To: design team
Subject: kick-off, robot arm for chemistry laboratories

Automated chemistry laboratories want samples moved between benches day and night, with staff walking in and out. They run the machines themselves, and their own technicians repair them. We will build a collaborative robot arm on a floor-standing column, with the tool that handles the samples. Plan for 400 complete machines a year.

What it must do:
- Carry 20 kg, tool included, at 1700 mm from the shoulder pivot to the tool face.
- Serve benches 900 mm high on all sides of the column.
- Handle 40 ml vials (33 mm across), their caps, and racks 110 mm wide of up to 2 kg, tip a vial to mix it, and push an oven door. Nobody changes the tool in between.
- Move the tool at up to 1 m/s and return to a point within ±0.2 mm.

Working beside people:
- No fence. It must notice contact along the moving arm and stop, to ISO 10218-1.
- It must hold its position when power fails, and one person must be able to free another without drive power.
- Its state must show from every side, and staff must be able to guide it by hand from the tool end.

What it fits:
- Tool face to ISO 9409-1-50-4-M6, since customers own other tools.
- Our existing cabinet: 48 V DC, 20 A lasting and 30 A for seconds, plus 24 V, through one 18 mm cable. Mean draw 600 W.
- Compressed air is available at the column.
- A concrete floor that is not level. The foot stays within a 500 mm square.

Surroundings: indoors, 0 to 45 °C, the arm itself to IP54. Arm, column and tool together weigh at most 130 kg.

Service: a technician must be able to replace any joint's electronics with the arm standing.

The designer's answer:

## What full reach asks of the joints

The payload alone puts 20 × 9.81 × 1.70 = 334 N m on the shoulder, 20 × 9.81 × 0.855 = 168 N m on the elbow and 20 × 9.81 × 0.121 = 24 N m on the wrist. With the links' own weight I estimate 600 N m at the shoulder. The arm may wait in that position, so lasting torque sizes the drives. For 900 mm benches the shoulder axis goes 1000 mm above the floor: 700 of column and 300 of base and shoulder.

## An arm that can tip a vial

| Option | At the brief's limits | Result |
|---|---|---|
| Gantry | A 3.4 m bridge to cover the circle | Shuts people out of the benches |
| Four-axis horizontal arm | Tool axis stays vertical | Cannot tip a vial |
| Six turning joints | 845 + 734 + 121 = 1700 mm | Chosen |

The elbow should fold to 165°. With both links in one plane, their half-widths (71 + 59 = 130 mm) would overlap for the first 0.5 m at that angle. So the upper arm stands beside the base axis, and the forearm starts on the centre plane and curves out to the wrist housing. The wrist head returns to the centre plane.

## Feeling a touch through a gear

Motor current is the simple way to sense contact. But at an assumed gear efficiency of 0.65, lifting against 600 N m hides 600/0.65 − 600 = 323 N m of loss, equal to 190 N at full reach. A drift in that loss would mask a person. Each joint therefore gets a torque sensor between the gear's fixed ring and the housing: a thin steel tube with twenty windows and two gauge bridges. At the shoulder the webs are 162 mm wide in total and 1.5 thick. At the 950 N m peak they shear at 950,000/(60.9 × 243) = 64 MPa.

An absolute 20-bit encoder reads each output. One step at full reach is 2π × 1700/2²⁰ = 0.01 mm.

## Where each drive runs out

Each joint has a strain wave gear, frameless motor, crossed roller bearing and spring brake round a cable bore. Three sizes serve six joints.

| Joint | Estimated hold, tool on top of 20 kg | Lasting torque | Set by | Brake × ratio |
|---|---|---|---|---|
| Base, 120:1 | none on a level column | 548 N m | board | 780 N m |
| Shoulder, 160:1 | 672 N m | 679 N m | board | 1040 N m |
| Elbow, 160:1 | 266 N m | 281 N m | gear | 512 N m |
| Three wrist joints, 160:1 | 29 N m, and about 5.3 × 9.81 × 0.17 = 9 more at the forearm roll, from its curved link | 49 N m | motor | 96 N m |

The forearm roll bearing sees about 200 N m of tilt: 2 × 200/0.07 = 5.7 kN against a static rating of 22 kN.

The shoulder board limits at 28 A: 28 × √2 × 0.165 × 160 × 0.65 = 679 N m. At base and shoulder an aluminium sink carries the bridge's heat past the brake to the rear plate and on to the housing.

## Links and seams

Housings and links are cast aluminium, with walls of 9 mm at base and shoulder, 6.5 in the upper arm, 4.5 in the forearm and 3.5 at elbow and wrist. In the Ø142 upper arm, 600 N m gives about 600,000/89,600 = 7 MPa, so stiffness and casting set the wall, not strength.

Bolted flanges would stand out from the links and catch sleeves. Links instead push together on spigots with radial countersunk screws, covered by a silicone band. One screw is 5° off its place, so the link fits one way only. At turning seams the band presses a PTFE strip onto both sides.

## A column that does not nod

A Ø220 × 4 pipe tilts 600,000 × 675/(210,000 × 15.8 × 10⁶) = 0.12 mrad, or 0.2 mm at full reach. A Ø150 pipe of the same wall would give 0.7 mm.

## Three grippers on one bar

One gripper for everything would have to open from 29 to 116 mm, 43.5 mm of stroke a jaw. A tool changer adds a trip between every vial and cap. I fix three air grippers to a box-section bar. They open 29 to 39 mm for vials, 29 to 43 for caps and 102 to 116 for racks. A spur on one rack finger pushes the oven door. The tool weighs an estimated 5 kg and leaves 15 kg.

## Wires inside, air outside

Power and data pass from joint to joint through lined bores of 20 mm, and 12 mm at the wrist, as loose wires that twist between two ties. Six air hoses of 6 mm would not pass the wrist's bore. They run outside, in five service loops of 670 to 1500 mm.

## Pieces and processes

At 400 a year, sand casting suits nine different hollow castings whose rooms need cores.

| Pieces | Material | Process and what it asks |
|---|---|---|
| Base, six housings, two link tubes | A356 | Sand-cast round a core, machined: 1.2° draft, 2 mm stock on most machined faces |
| Output hubs and shafts | 7075-T6 | Turned |
| Output flanges, stator carriers, rear plates, tool flange, adapter | 6061-T6 | Turned, drilled |
| Torque sensors | 42CrMo4 | Turned, registers ground in one setting |
| Rotor shafts | C45 | Turned, journals ground |
| Caps and top cover; light ring | PC-ABS; PC | Injection moulded |
| Seam bands, key pad | Silicone | Moulded |
| Cable brackets | PA6 | Injection moulded |
| Heat sinks, tool bar | 6063-T6 | Sawn from profile |
| Tool brackets, fingers | 6061-T6 | Milled |
| Column | S235 | Laser-cut plates and sawn pipe, welded |
| Base cover | 5052-H32 | Laser-cut |

Gears, motors, brakes, bearings, encoders, grippers, valves, connectors and the second light are bought.

## Building up and getting back in

Each joint is finished on the bench, plugged together with the link below and screwed from the side. Its wires are plugged in and its seam is closed before the next link goes on. Caps and tool come last. Four screws free each cap, and the drive board lies right under it, with brake and encoders behind. A worn gear or main bearing means taking the joint off at its radial screws.

## Check against the brief

| Target | Verdict |
|---|---|
| 1700 mm reach | Met |
| 20 kg with tool | By estimate every joint holds it, with the load's centre at the tool face, but the shoulder's 600 of 679 N m hangs on the heat run below. The forearm roll sets the limit: (49 − 9)/(20 × 9.81) = 0.20 m from its axis |
| All sides, 900 mm benches | Met: base turns ±360°, of which ±180° is enough |
| Vials, caps, racks | Openings met, and tipping by the wrist. Grip on a 2 kg rack and push on the door to be tested |
| 1 m/s | Met in speed: 80°/s × 1.7 m = 2.4 m/s. Lifting 20 kg at 1 m/s draws an estimated 22 A, so only for seconds |
| ±0.2 mm | To be tested |
| Contact, ISO 10218-1 | Sensing to be tested. Force missed at 1 m/s: a chest (40 kg, 25 N/mm) hit by 20 kg takes √(25,000 × 20 × 40/60) = 577 N, the arm's own mass not counted, and ISO/TS 15066 allows 280. A scanner must slow the arm near people; how far is to be worked out |
| Hold without power | Met: every brake exceeds its load, the shoulder's by the smallest factor, 1040/672 = 1.5 |
| Freeing a person | A battery-backed rail opens one brake; to be tested |
| State, hand guiding | State met: the light ring runs all round the shoulder. An upright upper arm hides nearly all of it from beyond, so a second light, 36 mm across, sits in the shoulder drive's cap, which faces that side. It is then 935 mm above the floor and leans 12° down: eyes at 1600 mm and 0.5 m away see it atan(665/500) + 12 = 65° off its axis. Hand guiding not shown: the wrist head has keys, but not yet the enabling device and emergency stop that ISO 10218-1 asks for near the tool. Both must be added, and the guiding force tested |
| Tool face | Met: four M6 on a 50 mm circle, pilots 63 h8 and 31.5 H7, pin hole 6 H7 |
| 600 W mean | To be tested; 12.5 A of the 20 A feed |
| IP54, 0 to 45 °C | To be tested |
| 130 kg | Met by estimate: 116.5 kg, which leaves 13.5 kg for what is still to be added |
| 500 mm foot | Met: 400 mm plate; valve shelf 214 mm from the axis |
| Floor not level | Four M8 jacking screws level the plate until its grout sets; their length and the anchors are to be worked out for the floor |
| Existing cabinet | Missed by one cable: the 18 mm one fits its gland for 14 to 21, but a second, 4.5 mm thick, runs from the cabinet to the valves. The inlet board in the base must drive them instead. The buyer must confirm the cabinet's battery, release button and braking chopper |
| Day and night | Life of gears, hoses and twisting wires is to be worked out from a day's loads and turns |
| Electronics replaced in place | Met for the drive boards. To be tested for the encoders, whose set screws are hard to reach: a neighbouring link closes the side port, so a key must get to them from the cap's opening, or their clamping must change. Missed for the torque sensor's gauges, which need the joint taken off. Question to the buyer: may a failed gauge mean swapping the joint? The supply cable's board in the base belongs to no joint, but it too needs the arm lifted off its column |

Weak spots:
- At 28 A in 45 °C air the bridge is estimated at 99 °C, and torque is cut back from 100 °C. This needs a heat run first.
- The first hose loop swings about 0.5 m from the column, and the elbow's stands about 0.4 m off the upper arm at head height. Both can catch someone. Spring retractors must hold them in; their pull on the torque sensors of base and elbow is to be tested. Near the ends of the joints' ranges the hoses bend tighter than 30 mm, so the new limits must end short of that.
- With this tool fitted, the roll meets the wrist housing at about 50° one way and 230° the other.
- Joint ranges are controller limits, without fixed stops. They must become safety-rated, and end before hoses pinch or the tool traps a hand against the wrist.

The model below doesn't have the scanner, the retractors, the two hand-guiding controls, the valve drive in the base and the new limits yet. Next:
1. Add and test scanner, retractors, hand-guiding controls, valve drive and new limits; release waits for all five and for every sum and test named above.
2. Before these tests, have the cabinet's parts confirmed and ask about the gauges; a yes leaves the model as it is, a no means they must come out with the arm standing.

design.py (build123d, millimetres) builds the pieces and their assembly, and ends with product, the parts list, where each made piece names the folder of its shop programs. Its other words: bodies: what moves as one, the first standing still; joins: how the copies of a body hold; joints: a tree, each at 0 in the pose drawn; couples: gears, screws, belts and cables; order: each copy with the way it comes from, and how far; show: about six seconds of the product at work; stands: false if it is held, hung or bolted down; mounted: what a wall, door or bench holds; yearly: how many are made in a year; spec: the ratings, loads, sizes and flows of such a product; drives: what moves each axis; tools: tool points with their payload; harnesses: wires and cables with their ends, holds and runs, cut to length; tolerances: datums, sizes and fits that matter, by piece. Part 1 of 4:

FILE: design.py
"""Six-axis collaborative arm, 1700 mm and 20 kg, with a torque sensor in each joint, on a laboratory column, with a three-gripper tool."""
import functools
import math
from types import SimpleNamespace as Sizes

from build123d import *


# ---------------------------------------------------------------- axes and pose
COLUMN_H = 700
SHOULDER_H = 300
UPPER_ARM_L = 845
FOREARM_L = 734
WRIST_L = 121
POSE = {"base turn": 15, "shoulder": -3, "elbow": 103.5, "forearm roll": -3, "wrist bend": 49.5, "tool roll": 0}

# ---------------------------------------------------------------- shop standards
PITCH = {3: 0.5, 4: 0.7, 5: 0.8, 6: 1, 8: 1.25, 12: 1.75}
SOCKET_PITCH, GLAND_PITCH = 0.75, 1.5  # M10 and M32, fine
CLEARANCE = {3: 3.4, 4: 4.5, 5: 5.5, 6: 6.6, 8: 9, 12: 13.5}
HEAD = {3: 5.5, 4: 7, 5: 8.5, 6: 10, 8: 13, 12: 18}  # ISO 4762
KEY = {3: 2.5, 4: 3, 5: 4, 6: 5, 8: 6, 12: 10}
DOWEL, DOWEL_L, DOWEL_OUT, DOWEL_SLIP = 3, 8, 3, 0.03  # ISO 2338: pressed into one piece, a slip fit in the other
SET_SCREW_L = 4  # ISO 4026 M3
SINK = 2.24  # ISO 10642 head, in diameters
SLIP, MILLED_SLIP, BOND = 0.04, 0.12, 0.06  # on the diameter: turned and milled pilots, seats bonded with retaining compound
LEAD_IN = 0.5
STOCK, CORE_PRINT, SAND_DRAFT, SAND_FILLET = 2, 25, 1.2, 3  # sand castings
HEAVY_WALL, UPPER_ARM_WALL, FOREARM_WALL, WALL = 9, 6.5, 4.5, 3.5  # from base and shoulder out to the wrist
SHELL, DRAFT = 2.5, 1  # mouldings
SEAM = 1
RIM_TILT = 12
BEVEL_H, BEVEL_STEP = 6, 1.8  # each cap steps in by a bevel over its seam
GASKET, GASKET_GAP, RIM_W = 2, 1.35, 5  # closed-cell foam in a rebate of the rim; the cap seats on the lugs
CAP_POST = 65  # standoffs under the shoulder cap
BAND_T, BAND_RECESS = 2, 1.5  # the band is moulded under the size of its seat, and seals the screw holes
STRIP_T, STRIP_LAP, STRIP_PLAY = 0.8, 3, 0.1  # under the band of a turning seam a PTFE strip laps both links, and slides on the housing's nose
NOSE_LAND, NOSE_RIM = 4, 1.5
CORD, CORD_GROOVE, CORD_DEPTH, CORD_AT = 1.5, 2, 1.2, 3  # O-rings of the spigots

# ---------------------------------------------------------------- spigot joints: a pilot, an O-ring and radial screws under a band
CLOCKING = 5  # one screw stands this many degrees off its place, so that the links fit one way only


def coupling(od, bore, m, n, length, turns=True):
    """turns: the socket's mouth is the seam of an axis."""
    depth, at, rim = {5: (16, 10, 7), 4: (14, 9, 6)}[m]
    band, seat = depth + 1, od - 2 * BAND_RECESS
    return Sizes(od=od, bore=bore, m=m, n=n, length=length, depth=depth, at=at, rim=rim, band=band, seat=seat, turns=turns, land=seat - 2 * STRIP_T, band_w=band + SEAM + STRIP_LAP - 0.2 if turns else band - 0.4)


BASE_JOINT = coupling(234, 222, 5, 12, 12)
SHOULDER_JOINT = coupling(220, 208, 5, 12, 12)
ARM_FOOT = coupling(176, 164, 5, 12, 12, turns=False)
ARM_HEAD = coupling(144, 132, 5, 10, 12, turns=False)
ELBOW_JOINT = coupling(166, 154, 5, 10, 12)
SMALL_JOINT = coupling(118, 106, 4, 16, 10)
FOREARM_HEAD = coupling(118, 106, 4, 8, 10, turns=False)
TOOL_JOINT = coupling(106, 94, 4, 8, 10)

# ---------------------------------------------------------------- housings: z from the output face to the cap, x out of the side port; rows are (radius, length)
SHOULDER = Sizes(barrel=[(117, 0), (119, 70), (120, 150), (120, 290)], port=[(110, 0), (110, 148)], port_z=129, socket=SHOULDER_JOINT, blend=9, rim=232,
                 cap=[(120, 0), (116, 25), (109, 50), (102, CAP_POST + SHELL)], screw_r=80, m=4, wall=HEAVY_WALL)
LOWER = Sizes(barrel=[(110, 0), (113, 60), (114, 135), (111, 292)], port=[(98, 0), (96, 90), (88, 150), (88, 170)], port_z=118, socket=ARM_FOOT, blend=14, rim=236,
              cap=[(112, 0), (109, 20), (103, 40), (96, 56)], corner=20, screw_r=102, m=3, wall=HEAVY_WALL)
UPPER = Sizes(barrel=[(83, 0), (90, 60), (92, 125), (88, 256)], port=[(84, 0), (81, 70), (72, 125), (72, 145)], port_z=100, socket=ARM_HEAD, blend=12, rim=208,
              cap=[(90, 0), (87, 18), (82, 36), (76, 50)], corner=16, screw_r=82, m=3, wall=UPPER_ARM_WALL)
ELBOW = Sizes(barrel=[(59, 0), (63, 35), (69, 85), (74, 150), (72, 270)], port=[(63, 0), (69, 45), (83, 92), (83, 112)], port_z=145, socket=ELBOW_JOINT, blend=8, rim=222,
              cap=[(73, 0), (68, 23), (59, 50), (48, 71)], corner=22, screw_r=65, m=3, wall=WALL)
WRIST = Sizes(barrel=[(59, 0), (65, 35), (69, 80), (64, 135), (61, 190)], port=[(68, 0), (66, 40), (59, 82), (59, 100)], port_z=78, socket=FOREARM_HEAD, blend=12, rim=142,
              cap=[(64.5, 0), (62, 20), (57, 42), (51, 58)], corner=16, screw_r=57, m=3, wall=WALL)
HEAD_UNIT = Sizes(barrel=[(53, 0), (62, 45), (69, 100), (66, 198)], port=[(59, 0), (59, 92)], port_z=78, socket=SMALL_JOINT, blend=7, rim=150,
                  cap=[(68, 0), (63, 28), (55, 58), (47, 80)], corner=12, screw_r=60, m=3, wall=WALL)
BOSS_WALL, LUG_H, RIM_STOCK = 4, 9, 1.2
GATE_RIB, GATE_IN, GATE_ANGLE = 2.6, 2.5, 10  # each cap is gated on a rib that stands in past the housing's rim, clear of the gasket
CAP_ANGLES = (45, 135, 225, 315)
WELL_D = {3: 7, 4: 8.5}
RING_TOP, RING_R, RING_WALL = 82, 95, 3
COVER_R, COVER_EDGE, COVER_TOP = 80, 96, 100
SCALLOP_Z, RING_TAB = 89.5, (7, 6, 2.4)  # where the cover's wells open outward; the tab on which the ring is gated
CAP_LEDGE_R, LAMP_BOARD_R, COVER_GATE_R = 72, (62, 93), 74.7
PAD_D, PAD_FLANGE_D, KEY_BOARD_Z, KEY_BOARD_R, KEY_SCREW_R, SWITCH_H, KEY_R = 66, 71, 64, 44, 40, 5, 21
KEY_SCREW_ANGLES, PEG_ANGLES, PEG_R, PEG_L = (0, 120, 240), (60, 180), 34, 2.4
PAD_LIP, KEY_GAP = 0.6, 0.6  # the cap squeezes the pad by its lip's height
KEY_ANGLES = (180, 252, 324, 36, 108)
SIDE_LAMP = Sizes(d=36, h=8, neck_d=20, neck=8, x=-55)  # on the lower arm's cap, clear of the wires at the hollow shaft

# ---------------------------------------------------------------- link tubes: rows are (along, aside, lean in degrees, diameter)
UPPER_ARM_ROWS = [(0, 0, 0, 176), (50, -1, -2, 156), (100, -3, -4, 145), (150, -8, -6, 142), (215, -17, -8, 142), (280, -28, -9, 142), (360, -41, -8, 142), (445, -51, -4, 142), (530, -54, 0, 144)]
FOREARM_ROWS = [(0, 0, 0, 118), (54, 2, 5, 114), (120, 15, 17, 110), (190, 46, 29, 104), (260, 90, 33, 98), (300, 116, 31, 96), (345, 140, 25, 95), (390, 158, 17, 98), (440, 169, 6, 107), (488, 171, 0, 118)]

# ---------------------------------------------------------------- drive units, three sizes
HUB_Z, OUTER_RING_Z = 3, 6
REAR_PLATE_T, REAR_PILOT, REAR_FLOOR, STUD = 5.5, 2, 1.5, 5
BOARD_T, BOARD_R, BOARD_SLOT, BOARD_SLOT_X, POST_R = 1.6, 48, (12, 18), 3, 43
BOARD_STRETCH = 16  # the boards of base, shoulder and elbow are longer by a row of capacitors
POST_ANGLES, READER_ANGLES, PLATE_ANGLES, BRAKE_ANGLES = (45, 135, 225, 315), (162, 198, 18), (60, 180, 300), (60, 180, 300)
MOTOR_LEAD, SENSOR_LEAD, BRAKE_LEAD, READER_LEAD = 90, 255, 285, 180  # where the leads leave, in degrees from the side port
LEAD_NOTCH, CODE_RING_D, CODE_HUB, READ_HEAD, READ_GAP = 12, 46, 5, 1.4, 0.5
TAIL_FLAT, BRAKE_HUB, BRAKE_HUB_WALL, DISC_PLAY = 1, 8, 1.5, 0.1
REGISTER, RIM_PLAY, WINDOWS, CLOCK_PIN_IN = 2, 0.4, 20, 1.8  # bearing, sensor and carrier centre one another; only the bearing is centred by the housing
GREASE_SLEEVE_T, LINER_T, SLEEVE_PLAY = 1, 0.4, 0.2  # the play of grease sleeve and cable liner, on the diameter
SENSOR_CORD, SENSOR_GROOVE, SENSOR_CORD_DEPTH = 2, 3, 1.6  # the O-ring between torque sensor and carrier
THIN_FLANGE, DEEP_FLANGE = 6, 16
CUP_SCREWS, RING_SCREWS, CAM_PILOT = 8, 16, 3
SNAP_T, SNAP_W, SNAP_GROOVE, SNAP_DEPTH = 1.5, 2.3, 1.6, 0.6
SHIM, END_PLAY, SPRING_GAP, JOURNAL_GRIP = 0.3, 0.05, 2, 0.01
LINER_OUT, EARTH_POST, V_RING_STRETCH = 2, 8, 0.04
BOARD_AMPS = 28  # rms in each phase, lasting, on the heat sink
HEAT_SINK = Sizes(w=50, nose=28, leg=(40, 50), toe=62, head=8, foot=7, groove=(34, 39.5), groove_depth=1.5, corner=0.5, root=1.5, screws=[(-16, 58), (16, 58)])
THERMAL_PAD_T, THERMAL_GAP, THERMAL_WINDOW = 1.5, 1.2, 40
BRACKET = Sizes(x=-7.5, y=10, w=10, foot=2.5, boss=8, post_x=-2.6, post_w=8, post_t=4, h=45, rib=2, rib_l=5)


def drive_unit(**sizes):
    """The sizes of a drive unit, with the heights of its stack worked out from the output face."""
    u = Sizes(**{**dict(web=3, cooled=False, liner_nose=LINER_OUT, ring_m=sizes["m"], gear=sizes["name"]), **sizes})
    u.deep = u.flange_t == DEEP_FLANGE
    u.z_sensor = HUB_Z + u.bearing_w
    u.z_carrier = u.z_sensor + u.sensor_flange
    u.z_seat = u.z_carrier + u.carrier_flange
    u.z_boss = u.z_seat + 2 * u.m
    u.z_spline = u.z_carrier + u.gauge_l + u.sensor_ring
    u.z_cup = u.z_spline - u.cup_l
    u.z_cam = u.z_spline + u.spline_w
    u.z_cam_face = u.z_cam - u.cam_l
    u.z_gauge = u.z_carrier + REGISTER
    u.z_ledge, u.z_cord = u.z_sensor + 2.5, u.z_spline - u.sensor_ring / 2
    u.carrier_bore = u.spline_d + 4.5
    u.z_web = u.z_cam + u.web_gap
    u.z_bearing = u.z_web + 3
    u.z_clip = u.z_bearing - SHIM - SNAP_T
    u.z_shoulder = u.z_bearing + u.rotor_bearing[2]
    u.z_stack = u.z_shoulder + 3 + u.winding
    u.z_plate = u.z_stack + u.stack + u.winding + 3
    u.z_brake = u.z_plate + REAR_PLATE_T
    u.z_spring = u.z_brake - REAR_FLOOR - SPRING_GAP
    u.z_rear_bearing = u.z_spring - u.rear_bearing[2]
    u.z_code = u.z_brake + u.brake_h
    u.z_brake_hub = u.z_code - 1 - BRAKE_HUB
    u.z_reader, u.z_board = u.z_code + 8, u.z_code + 25
    u.z_motor_ring, u.z_output_ring = u.z_reader - READ_HEAD - READ_GAP - CODE_HUB, u.z_reader + BOARD_T + READ_HEAD + READ_GAP
    u.z_rotor_end, u.z_shaft_nose, u.z_shaft_end = u.z_code + 6, -SEAM - 5, u.z_output_ring + CODE_HUB + 2
    u.motor_ring_seat, u.flats = u.tail - 1, u.tail - 2 * TAIL_FLAT
    u.sleeve = u.motor_d + 6
    u.plate_pcd = u.sleeve + 6
    u.nm_an_amp = u.kt * math.sqrt(2) * u.ratio * u.efficiency  # at the joint, for each ampere rms; kt is the motor's, for the phase current's crest
    u.rated = math.floor(min(u.motor_nm * u.ratio * u.efficiency, BOARD_AMPS * u.nm_an_amp, u.gear_mean_nm))  # the least of what motor, board and gear lastingly bear
    return u


EXTRA_LARGE = drive_unit(name="Extra large", size=45, ratio=160, efficiency=0.65, gear_nm=523, gear_mean_nm=819, m=6, n=18, flange_t=DEEP_FLANGE, bulkhead=12, bearing_d=194, bearing_pcd=180, race_d=152, race_pcd=138,
                         bearing_bore=124, bearing_w=27, seal_d=162, static_kn=135, sensor_flange=4, gauge_l=21, window=11, sensor_ring=10, sensor_wall=1.5, grease_d=118, carrier_flange=5, carrier_d=166,
                         spline_d=155, spline_w=19, spline_pcd=140, ring_m=8, pitch_d=114.3, cup_l=38, boss_d=72, boss_t=8, boss_bore=36, cup_pcd=54, cup_m=12, cup_screw=25, main_screw=45, flange_screw=30, spline_screw=30,
                         cam_pcd=62, cam_m=5, cam_screw=30, cam_l=22.5, cam_pilot=48, shaft_d=25, v_ring=(4, 6), cable_bore=21, liner_nose=48, web=6, web_gap=9.5, rotor_bearing=(80, 100, 10), rear_bearing=(35, 47, 7), preload=90,
                         motor_d=115, stack=36, winding=7, gap_d=88, rotor_bore=74, motor_nm=7.2, kt=0.165, tail=32, brake_d=77, brake_h=30, brake_nm=6.5, lead_r=72, cooled=True,
                         grams=dict(outer=1750, inner=1200, spline=1050, cup=290, cam=1150, stator=1330, rotor=440, brake=700, disc=28, hub=20, ball=(115, 95), rear_ball=(16, 13)))
BASE_DRIVE = drive_unit(**dict(vars(EXTRA_LARGE), gear="Base", ratio=120, efficiency=0.7, gear_mean_nm=806))  # the shoulder's unit with a faster gear
LARGE = drive_unit(name="Large", size=32, ratio=160, efficiency=0.65, gear_nm=178, gear_mean_nm=281, m=5, n=12, flange_t=DEEP_FLANGE, bulkhead=6, bearing_d=142, bearing_pcd=132, race_d=110, race_pcd=100, bearing_bore=88, bearing_w=24, seal_d=120, static_kn=65.4,
                   sensor_flange=3, gauge_l=14, window=8, sensor_ring=7, sensor_wall=1.2, grease_d=84, carrier_flange=4, carrier_d=120, spline_d=110, spline_w=14, spline_pcd=100, pitch_d=81.3, cup_l=28, boss_d=52, boss_t=6,
                   boss_bore=26, cup_pcd=40, cup_m=8, cup_screw=20, main_screw=40, flange_screw=30, spline_screw=20, cam_pcd=46, cam_m=4, cam_screw=25, cam_l=17.5, cam_pilot=37, shaft_d=25, v_ring=(4, 6), cable_bore=21,
                   web_gap=7.5, rotor_bearing=(60, 78, 10), rear_bearing=(35, 47, 7), preload=90, motor_d=85, stack=28, winding=5.5, gap_d=63, rotor_bore=51, motor_nm=2.9, kt=0.12, tail=32, brake_d=71, brake_h=20, brake_nm=3.2, lead_r=50,
                   grams=dict(outer=800, inner=510, spline=445, cup=178, cam=267, stator=540, rotor=233, brake=340, disc=22, hub=20, ball=(55, 45), rear_ball=(16, 13)))
SMALL = drive_unit(name="Small", size=20, ratio=160, efficiency=0.65, gear_nm=52, gear_mean_nm=64, m=3, n=16, flange_t=THIN_FLANGE, bulkhead=4.5, bearing_d=90, bearing_pcd=84, race_d=69, race_pcd=62, bearing_bore=54, bearing_w=18.5, seal_d=76, static_kn=22,
                   sensor_flange=2, gauge_l=8.5, window=5, sensor_ring=5, sensor_wall=1, grease_d=53, carrier_flange=2.5, carrier_d=78, spline_d=70, spline_w=7.5, spline_pcd=62, pitch_d=50.8, cup_l=21.5, boss_d=32, boss_t=4,
                   boss_bore=16, cup_pcd=24, cup_m=5, cup_screw=12, main_screw=25, flange_screw=16, spline_screw=12, cam_pcd=31, cam_m=3, cam_screw=20, cam_l=13.5, cam_pilot=24, shaft_d=15, v_ring=(3, 4.5), cable_bore=13,
                   web_gap=4.5, rotor_bearing=(40, 52, 7), rear_bearing=(25, 32, 4), preload=40, motor_d=50, stack=16, winding=4, gap_d=35, rotor_bore=28, motor_nm=0.48, kt=0.07, tail=21, brake_d=48, brake_h=15, brake_nm=0.6, lead_r=31,
                   grams=dict(outer=245, inner=165, spline=140, cup=56, cam=84, stator=112, rotor=42, brake=105, disc=6, hub=13, ball=(18, 15), rear_ball=(4, 3)))
UNITS = (EXTRA_LARGE, LARGE, SMALL)

# ---------------------------------------------------------------- column and base
COLUMN_D, COLUMN_WALL, PLATE_T = 220, 4, 12.7
TOP_PLATE, PLATE_CORNER, COLUMN_VENT = 284, 16, 120
FLOOR_PLATE, ANCHOR_SQUARE, ANCHOR_D, LEVELLING_SQUARE = 400, 340, 18, 280
SHELF = Sizes(x=92, y=176, w=100, end=214)  # carries the valves behind the base
EDGE_BREAK = 0.4
FOOT, FOOT_T, FOOT_CORNER, FOOT_SQUARE, FOOT_SPOT = 254, 17, 18, 206, 18
BASE_H, BASE_D = SHOULDER_H - SHOULDER.port_z - SEAM, 241
BASE_ROWS = [(BASE_D / 2, FOOT_T + 3), (BASE_JOINT.od / 2, BASE_H + STOCK)]
BASE_PINS, PIN_DEPTH = [(-80, 108), (108, -80)], 10
LEDGE_D, LEDGE_H, COVER_D, COVER_DEPTH, COVER_T, COVER_PCD = 206, 14, 224, 6, 1.9, 215
GLAND_Z, GLAND_SEAT, GLAND_SEAT_D, GLAND_BOSS, CABLE_D = 65, 115.5, 48, 108, 18
EARTH_LUG = Sizes(r=94, angles=(295, 335), w=14, under=7.5)  # one for the cabinet's earth wire, one for the arm's
INLET_BOARD, INLET_HOLES, INLET_Y, INLET_POST, INLET_MAST = (64, 56), (56, 48), -12, 6, 70

# ---------------------------------------------------------------- tool flange, ISO 9409-1-50-4-M6
FLANGE_L = WRIST_L - HEAD_UNIT.port_z - SEAM
ISO_PILOT, ISO_PILOT_H, ISO_RECESS, ISO_DEPTH, ISO_PCD, ISO_PIN = 63, 6.5, 31.5, 6.2, 50, 6
FLANGE_ROOM_D, FLANGE_FLOOR = 88, 28.5
SOCKET_Z, SOCKET_SEAT, SOCKET_SEAT_D, SOCKET_ANGLES = -23, 52, 14, (-18, 18)
TOOL_BOARD_R, TOOL_BOARD_FLAT, TOOL_POST, TOOL_POST_R, TOOL_POST_ANGLES = 38, 18, 6, 25, (90, 150, 270)

# ---------------------------------------------------------------- tool: x along the bar, z out of the flange
ADAPTER_T, ADAPTER_PILOT = 6.5, 4
BAR_PILOT, BAR_PILOT_H, TOOL_PIN_L = 25, 2.5, 12
BAR = Sizes(w=60, h=40, wall=3, corner=2, start=-200, end=172)
BAR_TOP, BAR_BOTTOM = -ADAPTER_T, -ADAPTER_T - BAR.h
# The brackets are drawn on the tool's side: x toward the branch, y up past the wrist, z across the bar from its back. The cap gripper stands at 30 degrees to the bar, the other two at 60.
VIAL_GRIPPER_AT, BRANCH_AT, TOOL_ANGLE = (-198, -76), (200, -28), 30
VIAL_SIDE, BRANCH = Pos(*VIAL_GRIPPER_AT) * Rot(0, 0, 180 - TOOL_ANGLE), Pos(*BRANCH_AT) * Rot(0, 0, TOOL_ANGLE)
ANCHOR = Pos(0, 24) * Rot(0, 0, 25)  # where the bundle is tied to the tool, and forks


def slanted(frame, *points):
    return [tuple((frame * Pos(x, y)).position)[:2] for x, y in points]


def block(levels, pockets=(), inside_r=9, outside_r=4):
    """A milled block. levels: (outline, height), from the lowest up; pockets: (outline, depth) in its back"""
    return Sizes(levels=levels, pockets=pockets, inside_r=inside_r, outside_r=outside_r)


VIAL_SEAT, BRANCH_SEAT, BOX_SEAT = 16, 10, 44  # heights of the seats across the bar
VIAL_BACK = [(-103, -108), (-103, BAR_BOTTOM), (-208, BAR_BOTTOM)]
VIAL_BRACKET = block([(VIAL_BACK + slanted(VIAL_SIDE, (23, -1), (19, 30), (-25, 30), (-31, 20), (-69, 20)), VIAL_SEAT), (VIAL_BACK + slanted(VIAL_SIDE, (23, -1), (-31, -1), (-31, 20), (-69, 20)), BAR.w)],
                     [([(-108, -63), (-108, -104), (-148, -122), (-174, -107), (-150, -63)], 55)])
BRANCH_BACK = [*slanted(BRANCH, (22, 112)), (116, 100), (93, 48), (93, 32), (114, BAR_TOP)]  # its nose clears the head's side port as the tool rolls
BRANCH_BRACKET = block([(BRANCH_BACK + slanted(BRANCH, (43, 0), (138, 0), (138, 60), (104, 112)), BRANCH_SEAT), (BRANCH_BACK + slanted(BRANCH, (43, 0), (108, 0), (108, 82), (22, 82)), BOX_SEAT),
                        (BRANCH_BACK + [(186, BAR_TOP), *slanted(BRANCH, (22, 66))], BAR.w)],
                       [([(124, 10), (180, 10), (180, 38), (160, 74), (124, 86)], 55), (slanted(BRANCH, (14, 40), (48, 6), (102, 6), (102, 76), (32, 76)), 34)])
FACET_X = 122  # from here the branch's front falls away at 45 degrees, which leaves the bundle room beside the head
HOSE_ANCHOR = block([(slanted(Rot(0, 180, 0) * ANCHOR, (-7, 10), (-7, -70), (7, -70), (7, 10)), 5), (slanted(Rot(0, 180, 0) * ANCHOR, (-7, -42), (-7, -70), (7, -70), (7, -42)), 30)], outside_r=2)
ANCHOR_SCREWS = slanted(ANCHOR, (0, -49), (0, -63))
CAP_GRIPPER_AT, RACK_GRIPPER_AT, SWITCH_BOX_AT, BOX = (109, 36), (80, 83), (60, 42), (46, 42, 24)
BOX_WAY = 18  # the two trunk cables enter the box from behind
BAR_SCREWS = {"vial": [(x, y) for x in (112, 160) for y in (-18, 18)], "branch": [(x, y) for x in (-132, -176) for y in (-18, 18)]}
BAR_DOWELS = {"vial": [(112, 0), (160, 0)], "branch": [(-132, 0), (-176, 0)]}
RACK_JAW_SCREWS, RACK_JAW_DOWELS = (11.5, 19.5), (6.3, 24.7)
VIAL_GRIPPER = Sizes(title="Vial gripper", w=42, t=28, l=70, guide=52, jaw=(7, 15), jaw_t=16, jaw_l=18, bore=20, stroke=5, newtons=42, grams=210, side=1)
CAP_GRIPPER = Sizes(title="Cap gripper", w=52, t=34, l=67, guide=66, jaw=(7, 15), jaw_t=16, jaw_l=18, bore=25, stroke=7, newtons=65, grams=340, side=-1)
RACK_GRIPPER = Sizes(title="Rack gripper", w=54, t=40, l=80, guide=70, jaw=(8, 20), jaw_t=16, jaw_l=28, bore=32, stroke=7, newtons=158, grams=540, side=-1)
GUIDE_L, GRIPPER_SEAT, PORTS, PORT_OUT = 12, 26, (28, 42), 7  # the jaws' guide; the screws' seats; the two push-in elbows
PINION_D, PINION_SHAFT = 9, 4
FINGER = Sizes(name="Finger", w=18, t=8, tip_t=6.5, l=48, root=18, screw=12)
VIAL_FINGER = Sizes(name="Vial finger", w=26, t=15, tip_t=13.5, l=52, root=18, screw=20)
FINGER_PAD, RACK_PAD, PAD_T = (16, 16), (32, 22), 2
# The rack lies between the parallel pads of hook and heel; the hook's turned-down tip reaches round its far edge, and the heel's spur pushes the oven's door.
JAW_WEB, JAW_DEPTH, HOOK_FACE, HEEL_FACE, RACK_PAD_AT = 10, 36, 184, 78, 233
HOOK_TIP = [(200, 204), (200, 324), (146, 324), (146, 320), (HOOK_FACE, 314), (HOOK_FACE, 216), (124, 216)]
HOOK_FINGER = block([(HOOK_TIP + [(86, 194), (86, 165), (124, 165), (138, 186)], JAW_WEB), (HOOK_TIP + [(104, 203), (104, 168), (112, 168), (112, 192), (130, 204)], JAW_DEPTH)], inside_r=5, outside_r=1.5)
HEEL_TIP = [(HEEL_FACE, 200), (HEEL_FACE, 246), (70, 246), (56, 228), (42, 228), (42, 246), (34, 246), (34, 200)]
HEEL_FINGER = block([(HEEL_TIP[1:] + [(56, 165), (HEEL_FACE, 165)], JAW_WEB), (HEEL_TIP, JAW_DEPTH)], inside_r=5, outside_r=1.5)
RACK_SENSOR, RACK_SENSOR_SCREWS = (192, 302), (-8, 8)
VIAL_D, VIAL_L, GRIP_AT = 32.6, 78, 1.5  # the jaws meet the vial with this much of their stroke in hand
VIAL_OUT = 20

# ---------------------------------------------------------------- dress pack: the hose bundle is tied to low swivelling bridges, over which its own loops slide
BUNDLE_D, BRIDGE_H, BRIDGE_D, TIE_SLOT = 19, 6, (26, 12), (5.5, 2)
STRAP_W, STRAP_T, STRAP_GRIP, SADDLE_D = 14, 1.3, 0.2, 38  # the straps are pulled tight

# ---------------------------------------------------------------- plugs: nets from pin 1, and places on the boards
POWER_PINS = ["GND", "+48V"]
BUS_PINS = ["GND", "CANH", "CANL", "+24V", "+24V_RELEASE", "+24V_STOP"]
TOOL_BUS_PINS = ["+24V", "CANH", "GND", "CANL"]
MOTOR_PINS, THERMISTOR_PINS, BRAKE_PINS = ["U", "V", "W"], ["WINDING_HEAT", "GND"], ["+24V_RUN", "BRAKE"]
ENCODER_PINS = ["+3V3", "GND", "SCK", "MISO", "CS_MOTOR", "CS_OUTPUT"]
GAUGE_PINS = ["+3V3", "GAUGE_A_P", "GAUGE_A_N", "GND", "GAUGE_B_P", "GAUGE_B_N", "GND"]  # the last takes the screen
AUX_PINS = ["+24V_AUX", "+3V3", "GND", "AUX1", "AUX2", "AUX3"]
SOCKET_PINS = [["IN1", "OUT1", "OUT2", "OUT3", "+24V_A", "IN3", "IN2", "GND"], ["IN4", "OUT4", "OUT5", "OUT6", "+24V_B", "IN6", "IN5", "GND"]]
DRIVE_PLUGS = {"J1": (26.5, 6), "J2": (26.5, -6), "J3": (0, 40), "J4": (11, -40), "J5": (-41, 0), "J6": (-10, -40), "J7": (-37, -15), "J8": (38, 9), "J9": (38, -9), "J10": (33, -22.5), "J11": (-22.5, 35)}
LONG_BOARD_PLUGS = {**DRIVE_PLUGS, "J3": (0, 55.5), "J11": (-28, 45)}
MOTOR_PLUG_PEGS = [(x, LONG_BOARD_PLUGS["J3"][1] - 2.3, 3) for x in (10.9, -10.9)]  # Mega-Fit
INLET_PLUGS = {"J1": (12, INLET_Y - 12), "J2": (12, INLET_Y + 8), "J8": (-10, INLET_Y - 20), "J9": (-10, INLET_Y + 4)}
TOOL_BUS_PLUG, TOOL_TIE_X, TOOL_TIE_Y = (-28.5, 0), -9, 4.5
TOOL_PLUG_PEGS = [(TOOL_BUS_PLUG[0] + 3.65, y, 1.7) for y in (1.25, -1.25)]  # Nano-Fit, right angle
LAMP_PLUG, KEY_PLUG, TOOL_PLUG_Y = (-66.5, 0), (-11, -11), 12


# ================================================================ sketches and holes that many pieces share
UP = (Align.CENTER, Align.CENTER, Align.MIN)
DOWN = (Align.CENTER, Align.CENTER, Align.MAX)
FLIP = Rot(180, 0, 0)


def polar(r, angle, z=0):
    return r * math.cos(math.radians(angle)), r * math.sin(math.radians(angle)), z


def evenly(n, start=0):
    return [start + k * 360 / n for k in range(n)]


def on_circle(pcd, angles, z, under=False):
    """Places on a bolt circle, each with its z out of the face."""
    return [Pos(polar(pcd / 2, a, z)) * (FLIP if under else Location()) for a in angles]


def radial(r, angles, z):
    return [Location(Plane(polar(r, a, z), (0, 0, 1), polar(1, a))) for a in angles]


def corners(outline):
    """The (radius, z) corners of a turned outline of (diameter, z) or (diameter, z, chamfer)."""
    rows = [p for k, p in enumerate(outline) if p[:2] != outline[k - 1][:2]]
    points, out = [(p[0] / 2, p[1]) for p in rows], []
    for k, (row, p) in enumerate(zip(rows, points)):
        if len(row) < 3:
            out.append(p)
            continue
        for q in (points[k - 1], points[(k + 1) % len(points)]):
            share = row[2] / math.dist(p, q)
            out.append((p[0] + (q[0] - p[0]) * share, p[1] + (q[1] - p[1]) * share))
    return out


def half_section(outline):
    with BuildSketch(Plane.XZ) as sketch:
        with BuildLine():
            Polyline(*corners(outline), close=True)
        make_face()
    return sketch.sketch


def ring_outline(bore, od, z0, z1):
    return [(bore, z0), (od, z0), (od, z1), (bore, z1)]


def tapped(places, m, thread, through=False, pitch=None):
    pitch = pitch or PITCH[m]
    return [Sizes(place=p, d=round(m - pitch, 1), depth=thread if through else thread + 2.5 * pitch, through=through, tap=m, pitch=pitch, thread=thread, sink=0, ream=False) for p in places]


def drilled(places, d, depth, through=True, sink=0, ream=False):
    return [Sizes(place=p, d=d, depth=depth, through=through, tap=0, pitch=0, thread=0, sink=sink, ream=ream) for p in places]


def hole_body(h):
    """One hole, from its mouth at z = 0 downward: countersink, thread, drilled part and drill point."""
    mouth = h.tap or h.d
    rows = [(0, 0.4), (h.sink + 0.8, 0.4), (mouth, (mouth - h.sink) / 2)] if h.sink else [(0, 0), (mouth, 0)]
    if h.through:
        rows += [(mouth, -h.depth), (0, -h.depth)]
    else:
        core, floor = (h.d - 0.2, h.depth + 0.6) if h.ream else (h.d, h.depth)
        step = h.thread or h.depth
        rows += [(mouth, -step), (core, -step), (core, -floor), (0, -floor - 0.3 * core)]
    with BuildPart() as hole:
        revolve(half_section(rows), Axis.Z)
    return hole.part.moved(h.place)


def cut_holes(holes):
    add([hole_body(h) for h in holes], mode=Mode.SUBTRACT)


def threads(holes):
    return [{"male": False, "d": h.tap, "pitch": h.pitch, "from": at(h.place), "to": at(h.place, 0, 0, -h.thread)} for h in holes if h.tap]


def at(frame, x=0, y=0, z=0):
    return [round(v, 4) for v in (frame * Pos(x, y, z)).position]


def way(frame, x=0, y=0, z=1):
    return [round(v, 7) for v in ((frame * Pos(x, y, z)).position - frame.position).normalized()]


# ================================================================ spigot joints; z = 0 is the socket's mouth, and the socket lies below it
def radial_angles(c):
    first, *others = evenly(c.n, 180 / c.n)
    return [first + CLOCKING, *others]


def radial_screws(c):
    return radial(c.seat / 2 - 0.3, radial_angles(c), -c.at)


def socket_holes(c, frame=Location()):
    return drilled([frame * p for p in radial_screws(c)], CLEARANCE[c.m], (c.od - c.bore) / 2, sink=SINK * c.m)


def spigot_holes(c, frame=Location(), through=True):
    return tapped([frame * p for p in radial(c.bore / 2, radial_angles(c), -c.at)], c.m, c.rim + 1 if through else 2 * c.m, through)


def socket_mouth(c):
    """The outline from the far end of the band's seat, over the land of a turning seam's strip, to the floor of the bore."""
    lip = [(c.seat, -STRIP_LAP), (c.land, -STRIP_LAP), (c.land, 0)] if c.turns else [(c.seat, 0)]
    return [(c.seat, -c.band), *lip, (c.bore, 0, LEAD_IN), (c.bore, -c.depth)]


def socket_cut(c):
    """What is machined away for a socket: the stock on its mouth, its bore and the seat of the band."""
    with BuildPart() as cut:
        revolve(half_section([(0, 8), (c.od + 8, 8), (c.od + 8, -c.band), *socket_mouth(c), (0, -c.depth)]), Axis.Z)
    return cut.part


def spigot_cut(c):
    """What is machined away round a cast spigot, with the groove of its O-ring."""
    d, root, end, groove = c.bore - MILLED_SLIP, c.bore - 2 * CORD_DEPTH, 0.5 - c.depth, CORD_GROOVE / 2
    with BuildPart() as cut:
        revolve(half_section([(0, end), (d, end, LEAD_IN), (d, -CORD_AT - groove), (root, -CORD_AT - groove), (root, groove - CORD_AT), (d, groove - CORD_AT), (d, 0), (c.od + 10, 0), (c.od + 10, end - 8), (0, end - 8)]), Axis.Z)
    return cut.part


def make_seam_band(c):
    with BuildPart() as band:
        Cylinder(c.od / 2, c.band_w, align=UP)
        Hole(c.od / 2 - BAND_T)
    return band.part


def make_sleeve(bore, od, start, end):
    with BuildPart() as sleeve:
        revolve(half_section(ring_outline(bore, od, start, end)), Axis.Z)
    return sleeve.part


def make_o_ring(root, cord):
    with BuildPart() as ring:
        Torus((root + cord) / 2, cord / 2)
    return ring.part


# ================================================================ joint housings
def port_frame(h):
    return Location(Plane((h.port[-1][1], 0, h.port_z), (0, 0, 1), (1, 0, 0)))


def rim_frame(h):
    """The cap's place: it leans away from the side port."""
    return Pos(0, 0, h.rim) * Rot(0, -RIM_TILT, 0)


def flowing(rows, inset=0, straight_end=False):
    """A body of revolution through rows of (radius, length)."""
    rows = [(r - inset, z) for r, z in rows]
    with BuildPart() as body:
        with BuildSketch(Plane.XZ):
            with BuildLine():
                if len(rows) > 2:
                    Spline(*(rows[:-1] if straight_end else rows))
                Polyline(*(rows[-2:] if straight_end else rows[-1:]), (0, rows[-1][1]), (0, rows[0][1]), rows[0])
            make_face()
        revolve(axis=Axis.Z)
    return body.part


def tee(h, inset=0):
    """Barrel and side port, blended: the housing's skin, or with an inset the room in it."""
    with BuildPart() as body:
        add(flowing(h.barrel, inset).moved(Rot(0, 0, 180)))
        add(flowing(h.port, inset, True).moved(Pos(0, 0, h.port_z) * Rot(0, 90, 0)))
        fillet([e for e in body.edges(Select.NEW) if e.geom_type != GeomType.CIRCLE and e.bounding_box().size.Y > h.blend], h.blend + inset)
    return body.part


def barrel_radius(h, z):
    (r0, z0), (r1, z1) = next((a, b) for a, b in zip(h.barrel, h.barrel[1:]) if z <= b[1])
    return r0 + (r1 - r0) * (z - z0) / (z1 - z0)


def beyond_draft(r, z):
    """All that lies past a cast end face, which falls both ways from the parting, y = 0, to the height z."""
    with BuildPart() as beyond:
        with BuildSketch(Plane.YZ):
            Polygon((-r, z), (0, z + r * math.tan(math.radians(SAND_DRAFT))), (r, z), (r, z + 120), (-r, z + 120), align=None)
        extrude(amount=r, both=True)
    return beyond.part


def drafted_stub(d, start, end):
    """Machining stock or a core print on a round opening."""
    with BuildPart() as stub:
        with Locations((0, 0, start)):
            Cylinder(d / 2, end - start + 10, align=UP)
        add(beyond_draft(d / 2 + 1, end), mode=Mode.SUBTRACT)
    return stub.part


def housing_blank(h):
    """The casting's outside, with drafted stock on its three faces."""
    nose, r, c = 2 * h.barrel[0][0], h.cap[0][0] + 25, h.socket
    with BuildPart() as blank:
        add(tee(h))
        add(drafted_stub(nose, 0, STOCK).moved(Rot(0, 180, 0)))
        add(drafted_stub(c.od, 0, STOCK).moved(port_frame(h) * Rot(0, 0, 180)))
        add(beyond_draft(r, RIM_STOCK).moved(rim_frame(h)), mode=Mode.SUBTRACT)
    return blank.part


def turned(outline):
    with BuildPart() as body:
        revolve(half_section(outline), Axis.Z)
    return body.part


def opening_d(h):
    return 2 * (h.cap[0][0] - RIM_W - h.wall + WALL)


def housing_core(h, u):
    """The sand core: the room in the housing, less bulkhead, rims and lugs, with a print at each opening."""
    c, r = h.socket, h.cap[0][0]
    floor = u.z_seat + u.bulkhead
    collar, boss = u.z_sensor - 5, u.bearing_d + 2 * BOSS_WALL
    inside, nose = 2 * (barrel_radius(h, u.z_seat) - h.wall), 2 * (h.barrel[0][0] - WALL - NOSE_RIM)
    wide = inside - boss > 18  # room for sand between the seat's collar and the wall
    neck = c.bore - 2 * STOCK - 2
    with BuildPart() as core:
        add(tee(h, h.wall))
        deck = [(inside + 8, floor), (boss + 8, floor), (boss - 2, u.z_boss)] if wide else [(inside + 8, u.z_boss)]
        (brink, level), *_ = deck
        with BuildSketch(Plane.XZ.rotated((0, 0, 180))) as bulkhead:  # in the side port it runs out in a ramp to the port's floor
            with BuildLine():
                Polyline(*corners([(0, -1), (brink + 2 * (level + 1), -1), *deck, (0, u.z_boss)]), close=True)
            make_face()
            fillet(bulkhead.vertices().sort_by_distance((brink / 2, level, 0))[0], SAND_FILLET)
        revolve(axis=Axis.Z, mode=Mode.SUBTRACT)
        fillet(core.edges(Select.NEW), SAND_FILLET)
        add(turned([(neck, 1), (neck, -c.depth - 3), (c.od + 4, -c.depth - 14), (c.od + 4, 1)]).moved(port_frame(h) * Rot(0, 0, 180)) & port_zone(h), mode=Mode.SUBTRACT)
        add(turned([(0, 1), (opening_d(h), 1), (opening_d(h), -5), (2 * r + 20, -21), (2 * r + 60, 120), (0, 120)]).moved(rim_frame(h)), mode=Mode.SUBTRACT)
        with BuildSketch(Plane(rim_frame(h)).offset(2)):
            with PolarLocations(h.screw_r + 30, len(CAP_ANGLES), CAP_ANGLES[0]):
                SlotCenterToCenter(60, 3 * h.m + 1)
        extrude(amount=-LUG_H - 2, mode=Mode.SUBTRACT)
        front = [(inside, u.z_seat, 3), (boss + 4, u.z_seat, 2), (boss, collar)] if wide else [(2 * (barrel_radius(h, collar) - h.wall), collar, 2)]
        revolve(half_section([(0, 0), (nose, 0), (nose, NOSE_LAND + 2), (2 * (barrel_radius(h, 3 * NOSE_LAND) - h.wall), 3 * NOSE_LAND), *front, (u.bearing_d - 2 * STOCK, collar),
                              (u.bearing_d - 2 * STOCK, u.z_seat - STOCK), (u.carrier_d - 2 * STOCK, u.z_seat - STOCK), (u.carrier_d - 2 * STOCK, u.z_boss + 1), (0, u.z_boss + 1)]), Axis.Z)
        add(drafted_stub(nose - 1, 0, CORE_PRINT).moved(FLIP))
        add(drafted_stub(neck - 0.5, -1, CORE_PRINT).moved(port_frame(h)))
        add(rim_print(h).moved(rim_frame(h)))
    return core.part


def port_zone(h):
    """All that lies out in the side port, clear of the barrel's room."""
    with BuildPart() as zone:
        with Locations((max(r for r, z in h.barrel) - 1, 0, h.port_z)):
            Box(200, 300, 300, align=(Align.MIN, Align.CENTER, Align.CENTER))
    return zone.part


def rim_print(h):
    """The print at the cap's opening, which leaves the stock on the lugs."""
    with BuildPart() as sand:
        add(drafted_stub(opening_d(h), 0, CORE_PRINT))
        with BuildSketch(Plane.XY.offset(STOCK)):
            with PolarLocations(h.screw_r + 30, len(CAP_ANGLES), CAP_ANGLES[0]):
                SlotCenterToCenter(60, 3 * h.m + 1)
        extrude(amount=-LUG_H, mode=Mode.SUBTRACT)
    return sand.part


def clock_pin(u, z, under=True):
    """One pin, pressed into the stator carrier, clocks it to the housing and the torque sensor to it."""
    return on_circle(u.bearing_pcd, [180 / u.n], z, under)


def main_holes(u):
    return tapped(on_circle(u.bearing_pcd, evenly(u.n), u.z_seat, under=True), u.m, u.z_boss - u.z_seat, through=True) + drilled(clock_pin(u, u.z_seat), DOWEL + RIM_PLAY, u.z_boss - u.z_seat)


def lug_holes(h):
    return tapped([rim_frame(h) * p for p in on_circle(2 * h.screw_r, CAP_ANGLES, 0)], h.m, LUG_H, through=True)


def rebate_d(h):
    return 2 * (h.cap[0][0] - RIM_W) - 0.6


def nose_land(h):
    """The diameter on which the seam's strip slides."""
    return 2 * (h.barrel[0][0] - BAND_RECESS - STRIP_T) - STRIP_PLAY


def make_housing(h, u):
    with BuildPart() as housing:
        add(housing_blank(h))
        add(housing_core(h, u), mode=Mode.SUBTRACT)
        revolve(half_section([(0, -10), (300, -10), (300, NOSE_LAND), (nose_land(h), NOSE_LAND), (nose_land(h), 0), (u.bearing_d + 2 * LEAD_IN, 0), (u.bearing_d + 2 * LEAD_IN, u.z_sensor - 5),
                              (u.bearing_d, u.z_sensor - 5 + LEAD_IN), (u.bearing_d, u.z_seat), (u.carrier_d, u.z_seat), (u.carrier_d, u.z_boss + 1), (0, u.z_boss + 1)]), Axis.Z, mode=Mode.SUBTRACT)
        add(socket_cut(h.socket).moved(port_frame(h) * Rot(0, 0, 180)), mode=Mode.SUBTRACT)
        add(turned([(0, 0), (rebate_d(h), 0), (rebate_d(h), -GASKET_GAP), (300, -GASKET_GAP), (300, 20), (0, 20)]).moved(rim_frame(h)), mode=Mode.SUBTRACT)
        cut_holes(main_holes(u) + lug_holes(h) + socket_holes(h.socket, port_frame(h)))
    return housing.part


# ================================================================ caps, light ring and key pad
def cap_dome(h, inset=0):
    (rim, _), (r1, z1), top = *h.cap[:2], h.cap[-1][1]
    rows = [(r - BEVEL_STEP * (top - z) / (top - BEVEL_H) - inset * 1.04, z) for r, z in [(rim + (r1 - rim) * BEVEL_H / z1, BEVEL_H), *h.cap[1:]]]
    (r0, z0), (r1, z1) = rows[-2:]
    rows[-1] = (r1 + inset * (r0 - r1) / (z1 - z0), z1 - inset)
    with BuildPart() as dome:
        with BuildSketch(Plane.XZ) as section:
            with BuildLine():
                Spline(*rows)
                Polyline(rows[-1], (0, rows[-1][1]), (0, 0), (rim - inset * 1.04, 0), rows[0])
            make_face()
            if h is not SHOULDER:
                fillet(section.vertices().sort_by_distance((*rows[-1], 0))[0], h.corner - inset)
        revolve(axis=Axis.Z)
    return dome.part


def scallops(h, d, z, top):
    """Drafted slots that run outward from the cap's screws."""
    with BuildPart() as slot:
        for level in (z, top):
            with BuildSketch(Plane.XY.offset(level)):
                with Locations((h.screw_r + 15, 0)):
                    SlotCenterToCenter(30, d + 2 * (level - z) * math.tan(math.radians(DRAFT)))
        loft(ruled=True)
    return [slot.part.moved(Rot(0, 0, a)) for a in CAP_ANGLES]


def screw_wells(h, z, opens, top):
    """Each head lies in a round well, which opens outward from the height `opens`, so that no feather edge stands beside it."""
    d = WELL_D[h.m]
    well = turned([(0, z - 1), (CLEARANCE[h.m], z - 1), (CLEARANCE[h.m], z + SHELL), (d, z + SHELL), (d + 2 * (opens - z) * math.tan(math.radians(DRAFT)), opens + 1), (0, opens + 1)])
    slots = scallops(h, well.bounding_box().size.X + 0.4, opens, top + 1)
    return [well.moved(Rot(0, 0, a) * Pos(h.screw_r, 0)).fuse(slot) for a, slot in zip(CAP_ANGLES, slots)]


def gate_r(h):
    return opening_d(h) / 2 - GATE_IN


def cap_outside(h):
    top = h.cap[-1][1]
    with BuildPart() as cap:
        add(cap_dome(h))
        if h is SHOULDER:  # a lip centres the light ring; the lamp board lies on the ledge inside it
            lip = 2 * (h.cap[-1][0] - RING_WALL) - 0.6
            revolve(half_section([(lip - 5, top), (lip, top), (lip - 2, top + 3), (lip - 4.6, top + 3)]), Axis.Z)
            revolve(half_section([(0, top - SHELL), (2 * CAP_LEDGE_R, top - SHELL), (2 * CAP_LEDGE_R + 0.4, top), (0, top)]), Axis.Z, mode=Mode.SUBTRACT)
            with Locations(on_circle(2 * h.screw_r, CAP_ANGLES, top)):
                Cone(CLEARANCE[h.m] / 2, CLEARANCE[h.m] / 2 + 0.1, SHELL, align=DOWN, mode=Mode.SUBTRACT)
        else:
            add(screw_wells(h, 0, BEVEL_H - 1, top), mode=Mode.SUBTRACT)
        if h is HEAD_UNIT:
            revolve(half_section([(0, top - SHELL), (PAD_D, top - SHELL), (PAD_D + 0.4, top), (0, top)]), Axis.Z, mode=Mode.SUBTRACT)
        if h is LOWER:
            with Locations((SIDE_LAMP.x, 0, top)):
                Cone(SIDE_LAMP.neck_d / 2 + 0.2, SIDE_LAMP.neck_d / 2 + 0.3, SHELL, align=DOWN, mode=Mode.SUBTRACT)
    return cap.part


def cap_room(h):
    with BuildPart() as room:
        add(cap_dome(h, SHELL))
        if h is not SHOULDER:
            add(scallops(h, WELL_D[h.m] + 2 * SHELL, 0, h.cap[-1][1]), mode=Mode.SUBTRACT)
        with BuildSketch():
            with Locations(Rot(0, 0, GATE_ANGLE) * Pos(gate_r(h) - GATE_RIB / 2 - 0.3, 0)):
                Rectangle(30, GATE_RIB, align=(Align.MIN, Align.CENTER))
        extrude(amount=h.cap[-1][1], taper=-0.6, mode=Mode.SUBTRACT)
        if h is HEAD_UNIT:  # bosses for the key board
            boss = turned([(2.4, 0), (6, 0), (6.6, 16), (0, 16), (0, 9), (2.2, 9)])
            add([boss.moved(p) for p in on_circle(2 * KEY_SCREW_R, KEY_SCREW_ANGLES, KEY_BOARD_Z + BOARD_T)], mode=Mode.SUBTRACT)
    return room.part


def make_cap(h):
    with BuildPart() as cap:
        add(cap_outside(h))
        add(cap_room(h), mode=Mode.SUBTRACT)
    return cap.part


def gasket_sketch(r, width=RIM_W):
    with BuildSketch() as gasket:
        Circle(r)
        Circle(r - width, mode=Mode.SUBTRACT)
    return gasket.sketch


def make_gasket(r, width=RIM_W):
    with BuildPart() as gasket:
        extrude(gasket_sketch(r, width), GASKET)
    return gasket.part


def light_ring_outline():
    r, z = SHOULDER.cap[-1][0], SHOULDER.cap[-1][1] + GASKET_GAP
    return [(2 * (r - RING_WALL), z), (2 * r, z), (2 * RING_R, RING_TOP), (2 * (RING_R - RING_WALL), RING_TOP)]


def light_ring_cone(foot, top):
    return turned([(0, foot[1]), foot, top, (0, top[1])])


def light_ring_room():
    (foot, _, _, top), (length, width, thick) = light_ring_outline(), RING_TAB
    with BuildPart() as room:
        add(light_ring_cone(foot, top))
        with Locations((0, top[0] / 2, RING_TOP)):
            Box(width, 2 * length, thick, align=DOWN, mode=Mode.SUBTRACT)
    return room.part


def make_light_ring():
    with BuildPart() as ring:
        add(light_ring_cone(*light_ring_outline()[1:3]))
        add(light_ring_room(), mode=Mode.SUBTRACT)
    return ring.part


def cover_dome(inset=0):
    with BuildPart() as dome:
        with BuildSketch(Plane.XZ) as section:
            edge = (COVER_R - 0.45 * inset, COVER_EDGE - inset)
            with BuildLine():
                Polyline((0, COVER_TOP - inset), (0, RING_TOP), (RING_R - 1.4 * inset, RING_TOP), edge)
                TangentArc((0, COVER_TOP - inset), edge, tangent=(1, 0))
            make_face()
            fillet(section.vertices().sort_by_distance((*edge, 0))[0], 6 - inset)
        revolve(axis=Axis.Z)
    return dome.part


def cover_bosses(top):
    """The four tubes through which the cover's screws clamp lamp board and cap."""
    foot, d = SHOULDER.cap[-1][1] + BOARD_T, WELL_D[SHOULDER.m] + 2 * SHELL
    boss = turned([(0, foot), (d, foot), (d + 2 * (top - foot) * math.tan(math.radians(DRAFT)), top), (0, top)])
    return [boss.moved(Rot(0, 0, a) * Pos(-SHOULDER.screw_r, 0)) for a in CAP_ANGLES]

def cover_room():
    with BuildPart() as room:
        add(cover_dome(SHELL))
        add(cover_bosses(COVER_TOP), mode=Mode.SUBTRACT)
        fillet([e for e in room.edges(Select.NEW) if e.bounding_box().min.Z > RING_TOP + 1], 0.6 * SHELL)
    return room.part


def cover_wells():
    return screw_wells(SHOULDER, SHOULDER.cap[-1][1] + BOARD_T, SCALLOP_Z, COVER_TOP)


def make_top_cover():
    with BuildPart() as cover:
        add(cover_dome())
        add(cover_room(), mode=Mode.SUBTRACT)
        add(cover_bosses(RING_TOP))
        add(cover_wells(), mode=Mode.SUBTRACT)
    return cover.part


def key_places():
    return [(0, 0), *(polar(KEY_R, a)[:2] for a in KEY_ANGLES)]


def pad_outside():
    """The key pad stands on the key board, z = 0: a middle key and five round it."""
    top = HEAD_UNIT.cap[-1][1] - KEY_BOARD_Z - BOARD_T
    with BuildPart() as pad:
        revolve(half_section([(0, 0), (PAD_FLANGE_D, 0), (PAD_FLANGE_D - 0.6, top - SHELL), (PAD_FLANGE_D - 1.6, top - SHELL + PAD_LIP), (PAD_D + 2, top - SHELL + PAD_LIP),
                              (PAD_D + 1, top - SHELL), (PAD_D - 0.2, top - SHELL), (PAD_D - 0.4, top), (0, top)]), Axis.Z)
        with BuildSketch(Plane.XY.offset(top)) as keys:
            Circle(PAD_D / 2 - 3)
            Circle(12, mode=Mode.SUBTRACT)
            with PolarLocations(PAD_D / 4, len(KEY_ANGLES), 0):
                Rectangle(PAD_D / 2, 2.5, mode=Mode.SUBTRACT)
            fillet(keys.vertices(), 2)
            RectangleRounded(16, 16, 5)
        extrude(amount=1.2)
    return pad.part


def pad_room():
    top = HEAD_UNIT.cap[-1][1] - KEY_BOARD_Z - BOARD_T
    with BuildPart() as room:
        revolve(half_section([(0, 0), (PAD_D - 1, 0), (PAD_D - 4, top - 1.5), (0, top - 1.5)]), Axis.Z)
        with Locations(*[(x, y, SWITCH_H + KEY_GAP) for x, y in key_places()]):
            Cone(2.2, 2.8, top, align=UP, mode=Mode.SUBTRACT)
    return room.part


def pad_pegs():
    with BuildPart() as pegs:
        with Locations(on_circle(2 * PEG_R, PEG_ANGLES, 0)):
            Cone(0.95, 1.1, PEG_L, align=DOWN)
    return pegs.part


def make_key_pad():
    with BuildPart() as pad:
        add(pad_outside())
        add(pad_room(), mode=Mode.SUBTRACT)
        add(pad_pegs())
    return pad.part


# ================================================================ link tubes
def row_frame(row):
    z, y, lean, d = row
    return Pos(0, y, z) * Rot(-lean, 0, 0)


def tube_body(rows, inset=0):
    with BuildPart() as body:
        for row in rows:
            with BuildSketch(Plane(row_frame(row) * Rot(0, 0, 90))):
                Circle(row[3] / 2 - inset)
        loft()
    return body.part


def tube_ends(rows):
    """Each end's frame, its joint, and whether it is a spigot."""
    foot, head = row_frame(rows[0]), row_frame(rows[-1]) * FLIP * Rot(0, 0, -90)
    if rows is UPPER_ARM_ROWS:
        return [(foot * Rot(0, 0, 90), ARM_FOOT, True), (head, ARM_HEAD, True)]
    return [(foot * FLIP * Rot(0, 0, -90), SMALL_JOINT, False), (head, FOREARM_HEAD, True)]


def tube_wall(rows):
    return UPPER_ARM_WALL if rows is UPPER_ARM_ROWS else FOREARM_WALL


def tube_rows(rows):
    """The lofted part: a socket's collar is straight."""
    return rows if rows is UPPER_ARM_ROWS else [(rows[0][0] + SMALL_JOINT.band + 2, *rows[0][1:]), *rows[1:]]


def tube_blank(rows):
    with BuildPart() as blank:
        add(tube_body(tube_rows(rows)))
        for frame, c, spigot in tube_ends(rows):
            if spigot:
                add(drafted_stub(c.od, 0, STOCK).moved(frame * FLIP))
                add(drafted_stub(c.bore + 2 * STOCK, 0, c.depth + STOCK).moved(frame * FLIP))
            else:
                add(drafted_stub(c.od, -c.band - 2, STOCK).moved(frame))
    return blank.part


def tube_core(rows):
    body = tube_rows(rows)
    with BuildPart() as core:
        add(tube_body(body, tube_wall(rows)))
        for frame, c, spigot in tube_ends(rows):
            bore = c.bore - 2 * c.rim if spigot else c.bore - 2 * STOCK - 2
            inward = frame if spigot else frame * Pos(0, 0, -c.band - 2) * Rot(180, 0, 0)
            add(turned([(0, -1), (c.od + 6, -1), (c.od + 6, 4 + (c.od + 6 - bore) / 2), (bore, 4), (0, 4)]).moved(inward), mode=Mode.SUBTRACT)
            add(drafted_stub(bore, -5, c.depth + STOCK + CORE_PRINT).moved(inward * FLIP))
    return core.part


def tube_holes(rows):
    return [h for frame, c, spigot in tube_ends(rows) for h in (spigot_holes if spigot else socket_holes)(c, frame)]


def make_link_tube(rows):
    with BuildPart() as tube:
        add(tube_blank(rows))
        add(tube_core(rows), mode=Mode.SUBTRACT)
        for frame, c, spigot in tube_ends(rows):
            add((spigot_cut if spigot else socket_cut)(c).moved(frame), mode=Mode.SUBTRACT)
        cut_holes(tube_holes(rows))
    return tube.part


# ================================================================ column and base
def square(side, z, under=False):
    return on_circle(side * math.sqrt(2), evenly(4, 45), z, under)


def make_column_tube():
    with BuildPart() as tube:
        Cylinder(COLUMN_D / 2, COLUMN_H - 2 * PLATE_T, align=UP)
        Hole(COLUMN_D / 2 - COLUMN_WALL)
    return tube.part


def floor_plate_sketch():
    with BuildSketch() as plate:
        RectangleRounded(FLOOR_PLATE, FLOOR_PLATE, PLATE_CORNER)
        Circle(COLUMN_VENT / 2, mode=Mode.SUBTRACT)
        with GridLocations(ANCHOR_SQUARE, ANCHOR_SQUARE, 2, 2):
            Circle(ANCHOR_D / 2, mode=Mode.SUBTRACT)
    return plate.sketch


def floor_plate_holes():
    """For the fitter's jacking screws, which level the column until the grout has set."""
    return tapped(square(LEVELLING_SQUARE, PLATE_T), 8, PLATE_T, True)


def make_floor_plate():
    with BuildPart() as plate:
        extrude(floor_plate_sketch(), PLATE_T)
        chamfer(plate.edges().filter_by(Plane.XY), EDGE_BREAK)
        cut_holes(floor_plate_holes())
    return plate.part


def top_plate_sketch():
    with BuildSketch() as plate:
        Rectangle(TOP_PLATE, TOP_PLATE)
        with Locations((SHELF.x, SHELF.end / 2)):
            Rectangle(SHELF.w, SHELF.end)
        fillet(plate.vertices(), PLATE_CORNER)
        Circle(COLUMN_VENT / 2, mode=Mode.SUBTRACT)
    return plate.sketch


def valve_screws(z):
    return [Pos(SHELF.x + x, SHELF.y, z) for x in (-38, 38)]


def top_plate_holes():
    return tapped(square(FOOT_SQUARE, PLATE_T), 8, PLATE_T, True) + tapped(valve_screws(PLATE_T), 4, PLATE_T, True) + drilled([Pos(x, y, PLATE_T) for x, y in BASE_PINS], 5, PLATE_T, ream=True)


def make_top_plate():
    with BuildPart() as plate:
        extrude(top_plate_sketch(), PLATE_T)
        chamfer(plate.edges().filter_by(Plane.XY), EDGE_BREAK)
        cut_holes(top_plate_holes())
    return plate.part


GLAND_PLACE = Location(Plane((0, -GLAND_SEAT, GLAND_Z), (1, 0, 0), (0, -1, 0)))


def base_blank():
    with BuildPart() as blank:
        with BuildSketch(Plane.XY.offset(-STOCK)) as foot:
            Rectangle(FOOT, FOOT)
            chamfer(foot.vertices(), FOOT_CORNER)
            fillet(foot.vertices(), 8)
        extrude(amount=FOOT_T + STOCK, taper=2)
        fillet(blank.edges().group_by(Axis.Z)[-1], 2)
        revolve(half_section([(0, FOOT_T), (BASE_D + 5, FOOT_T), *((2 * r, z) for r, z in BASE_ROWS), (0, BASE_H + STOCK)]), Axis.Z)
    return blank.part
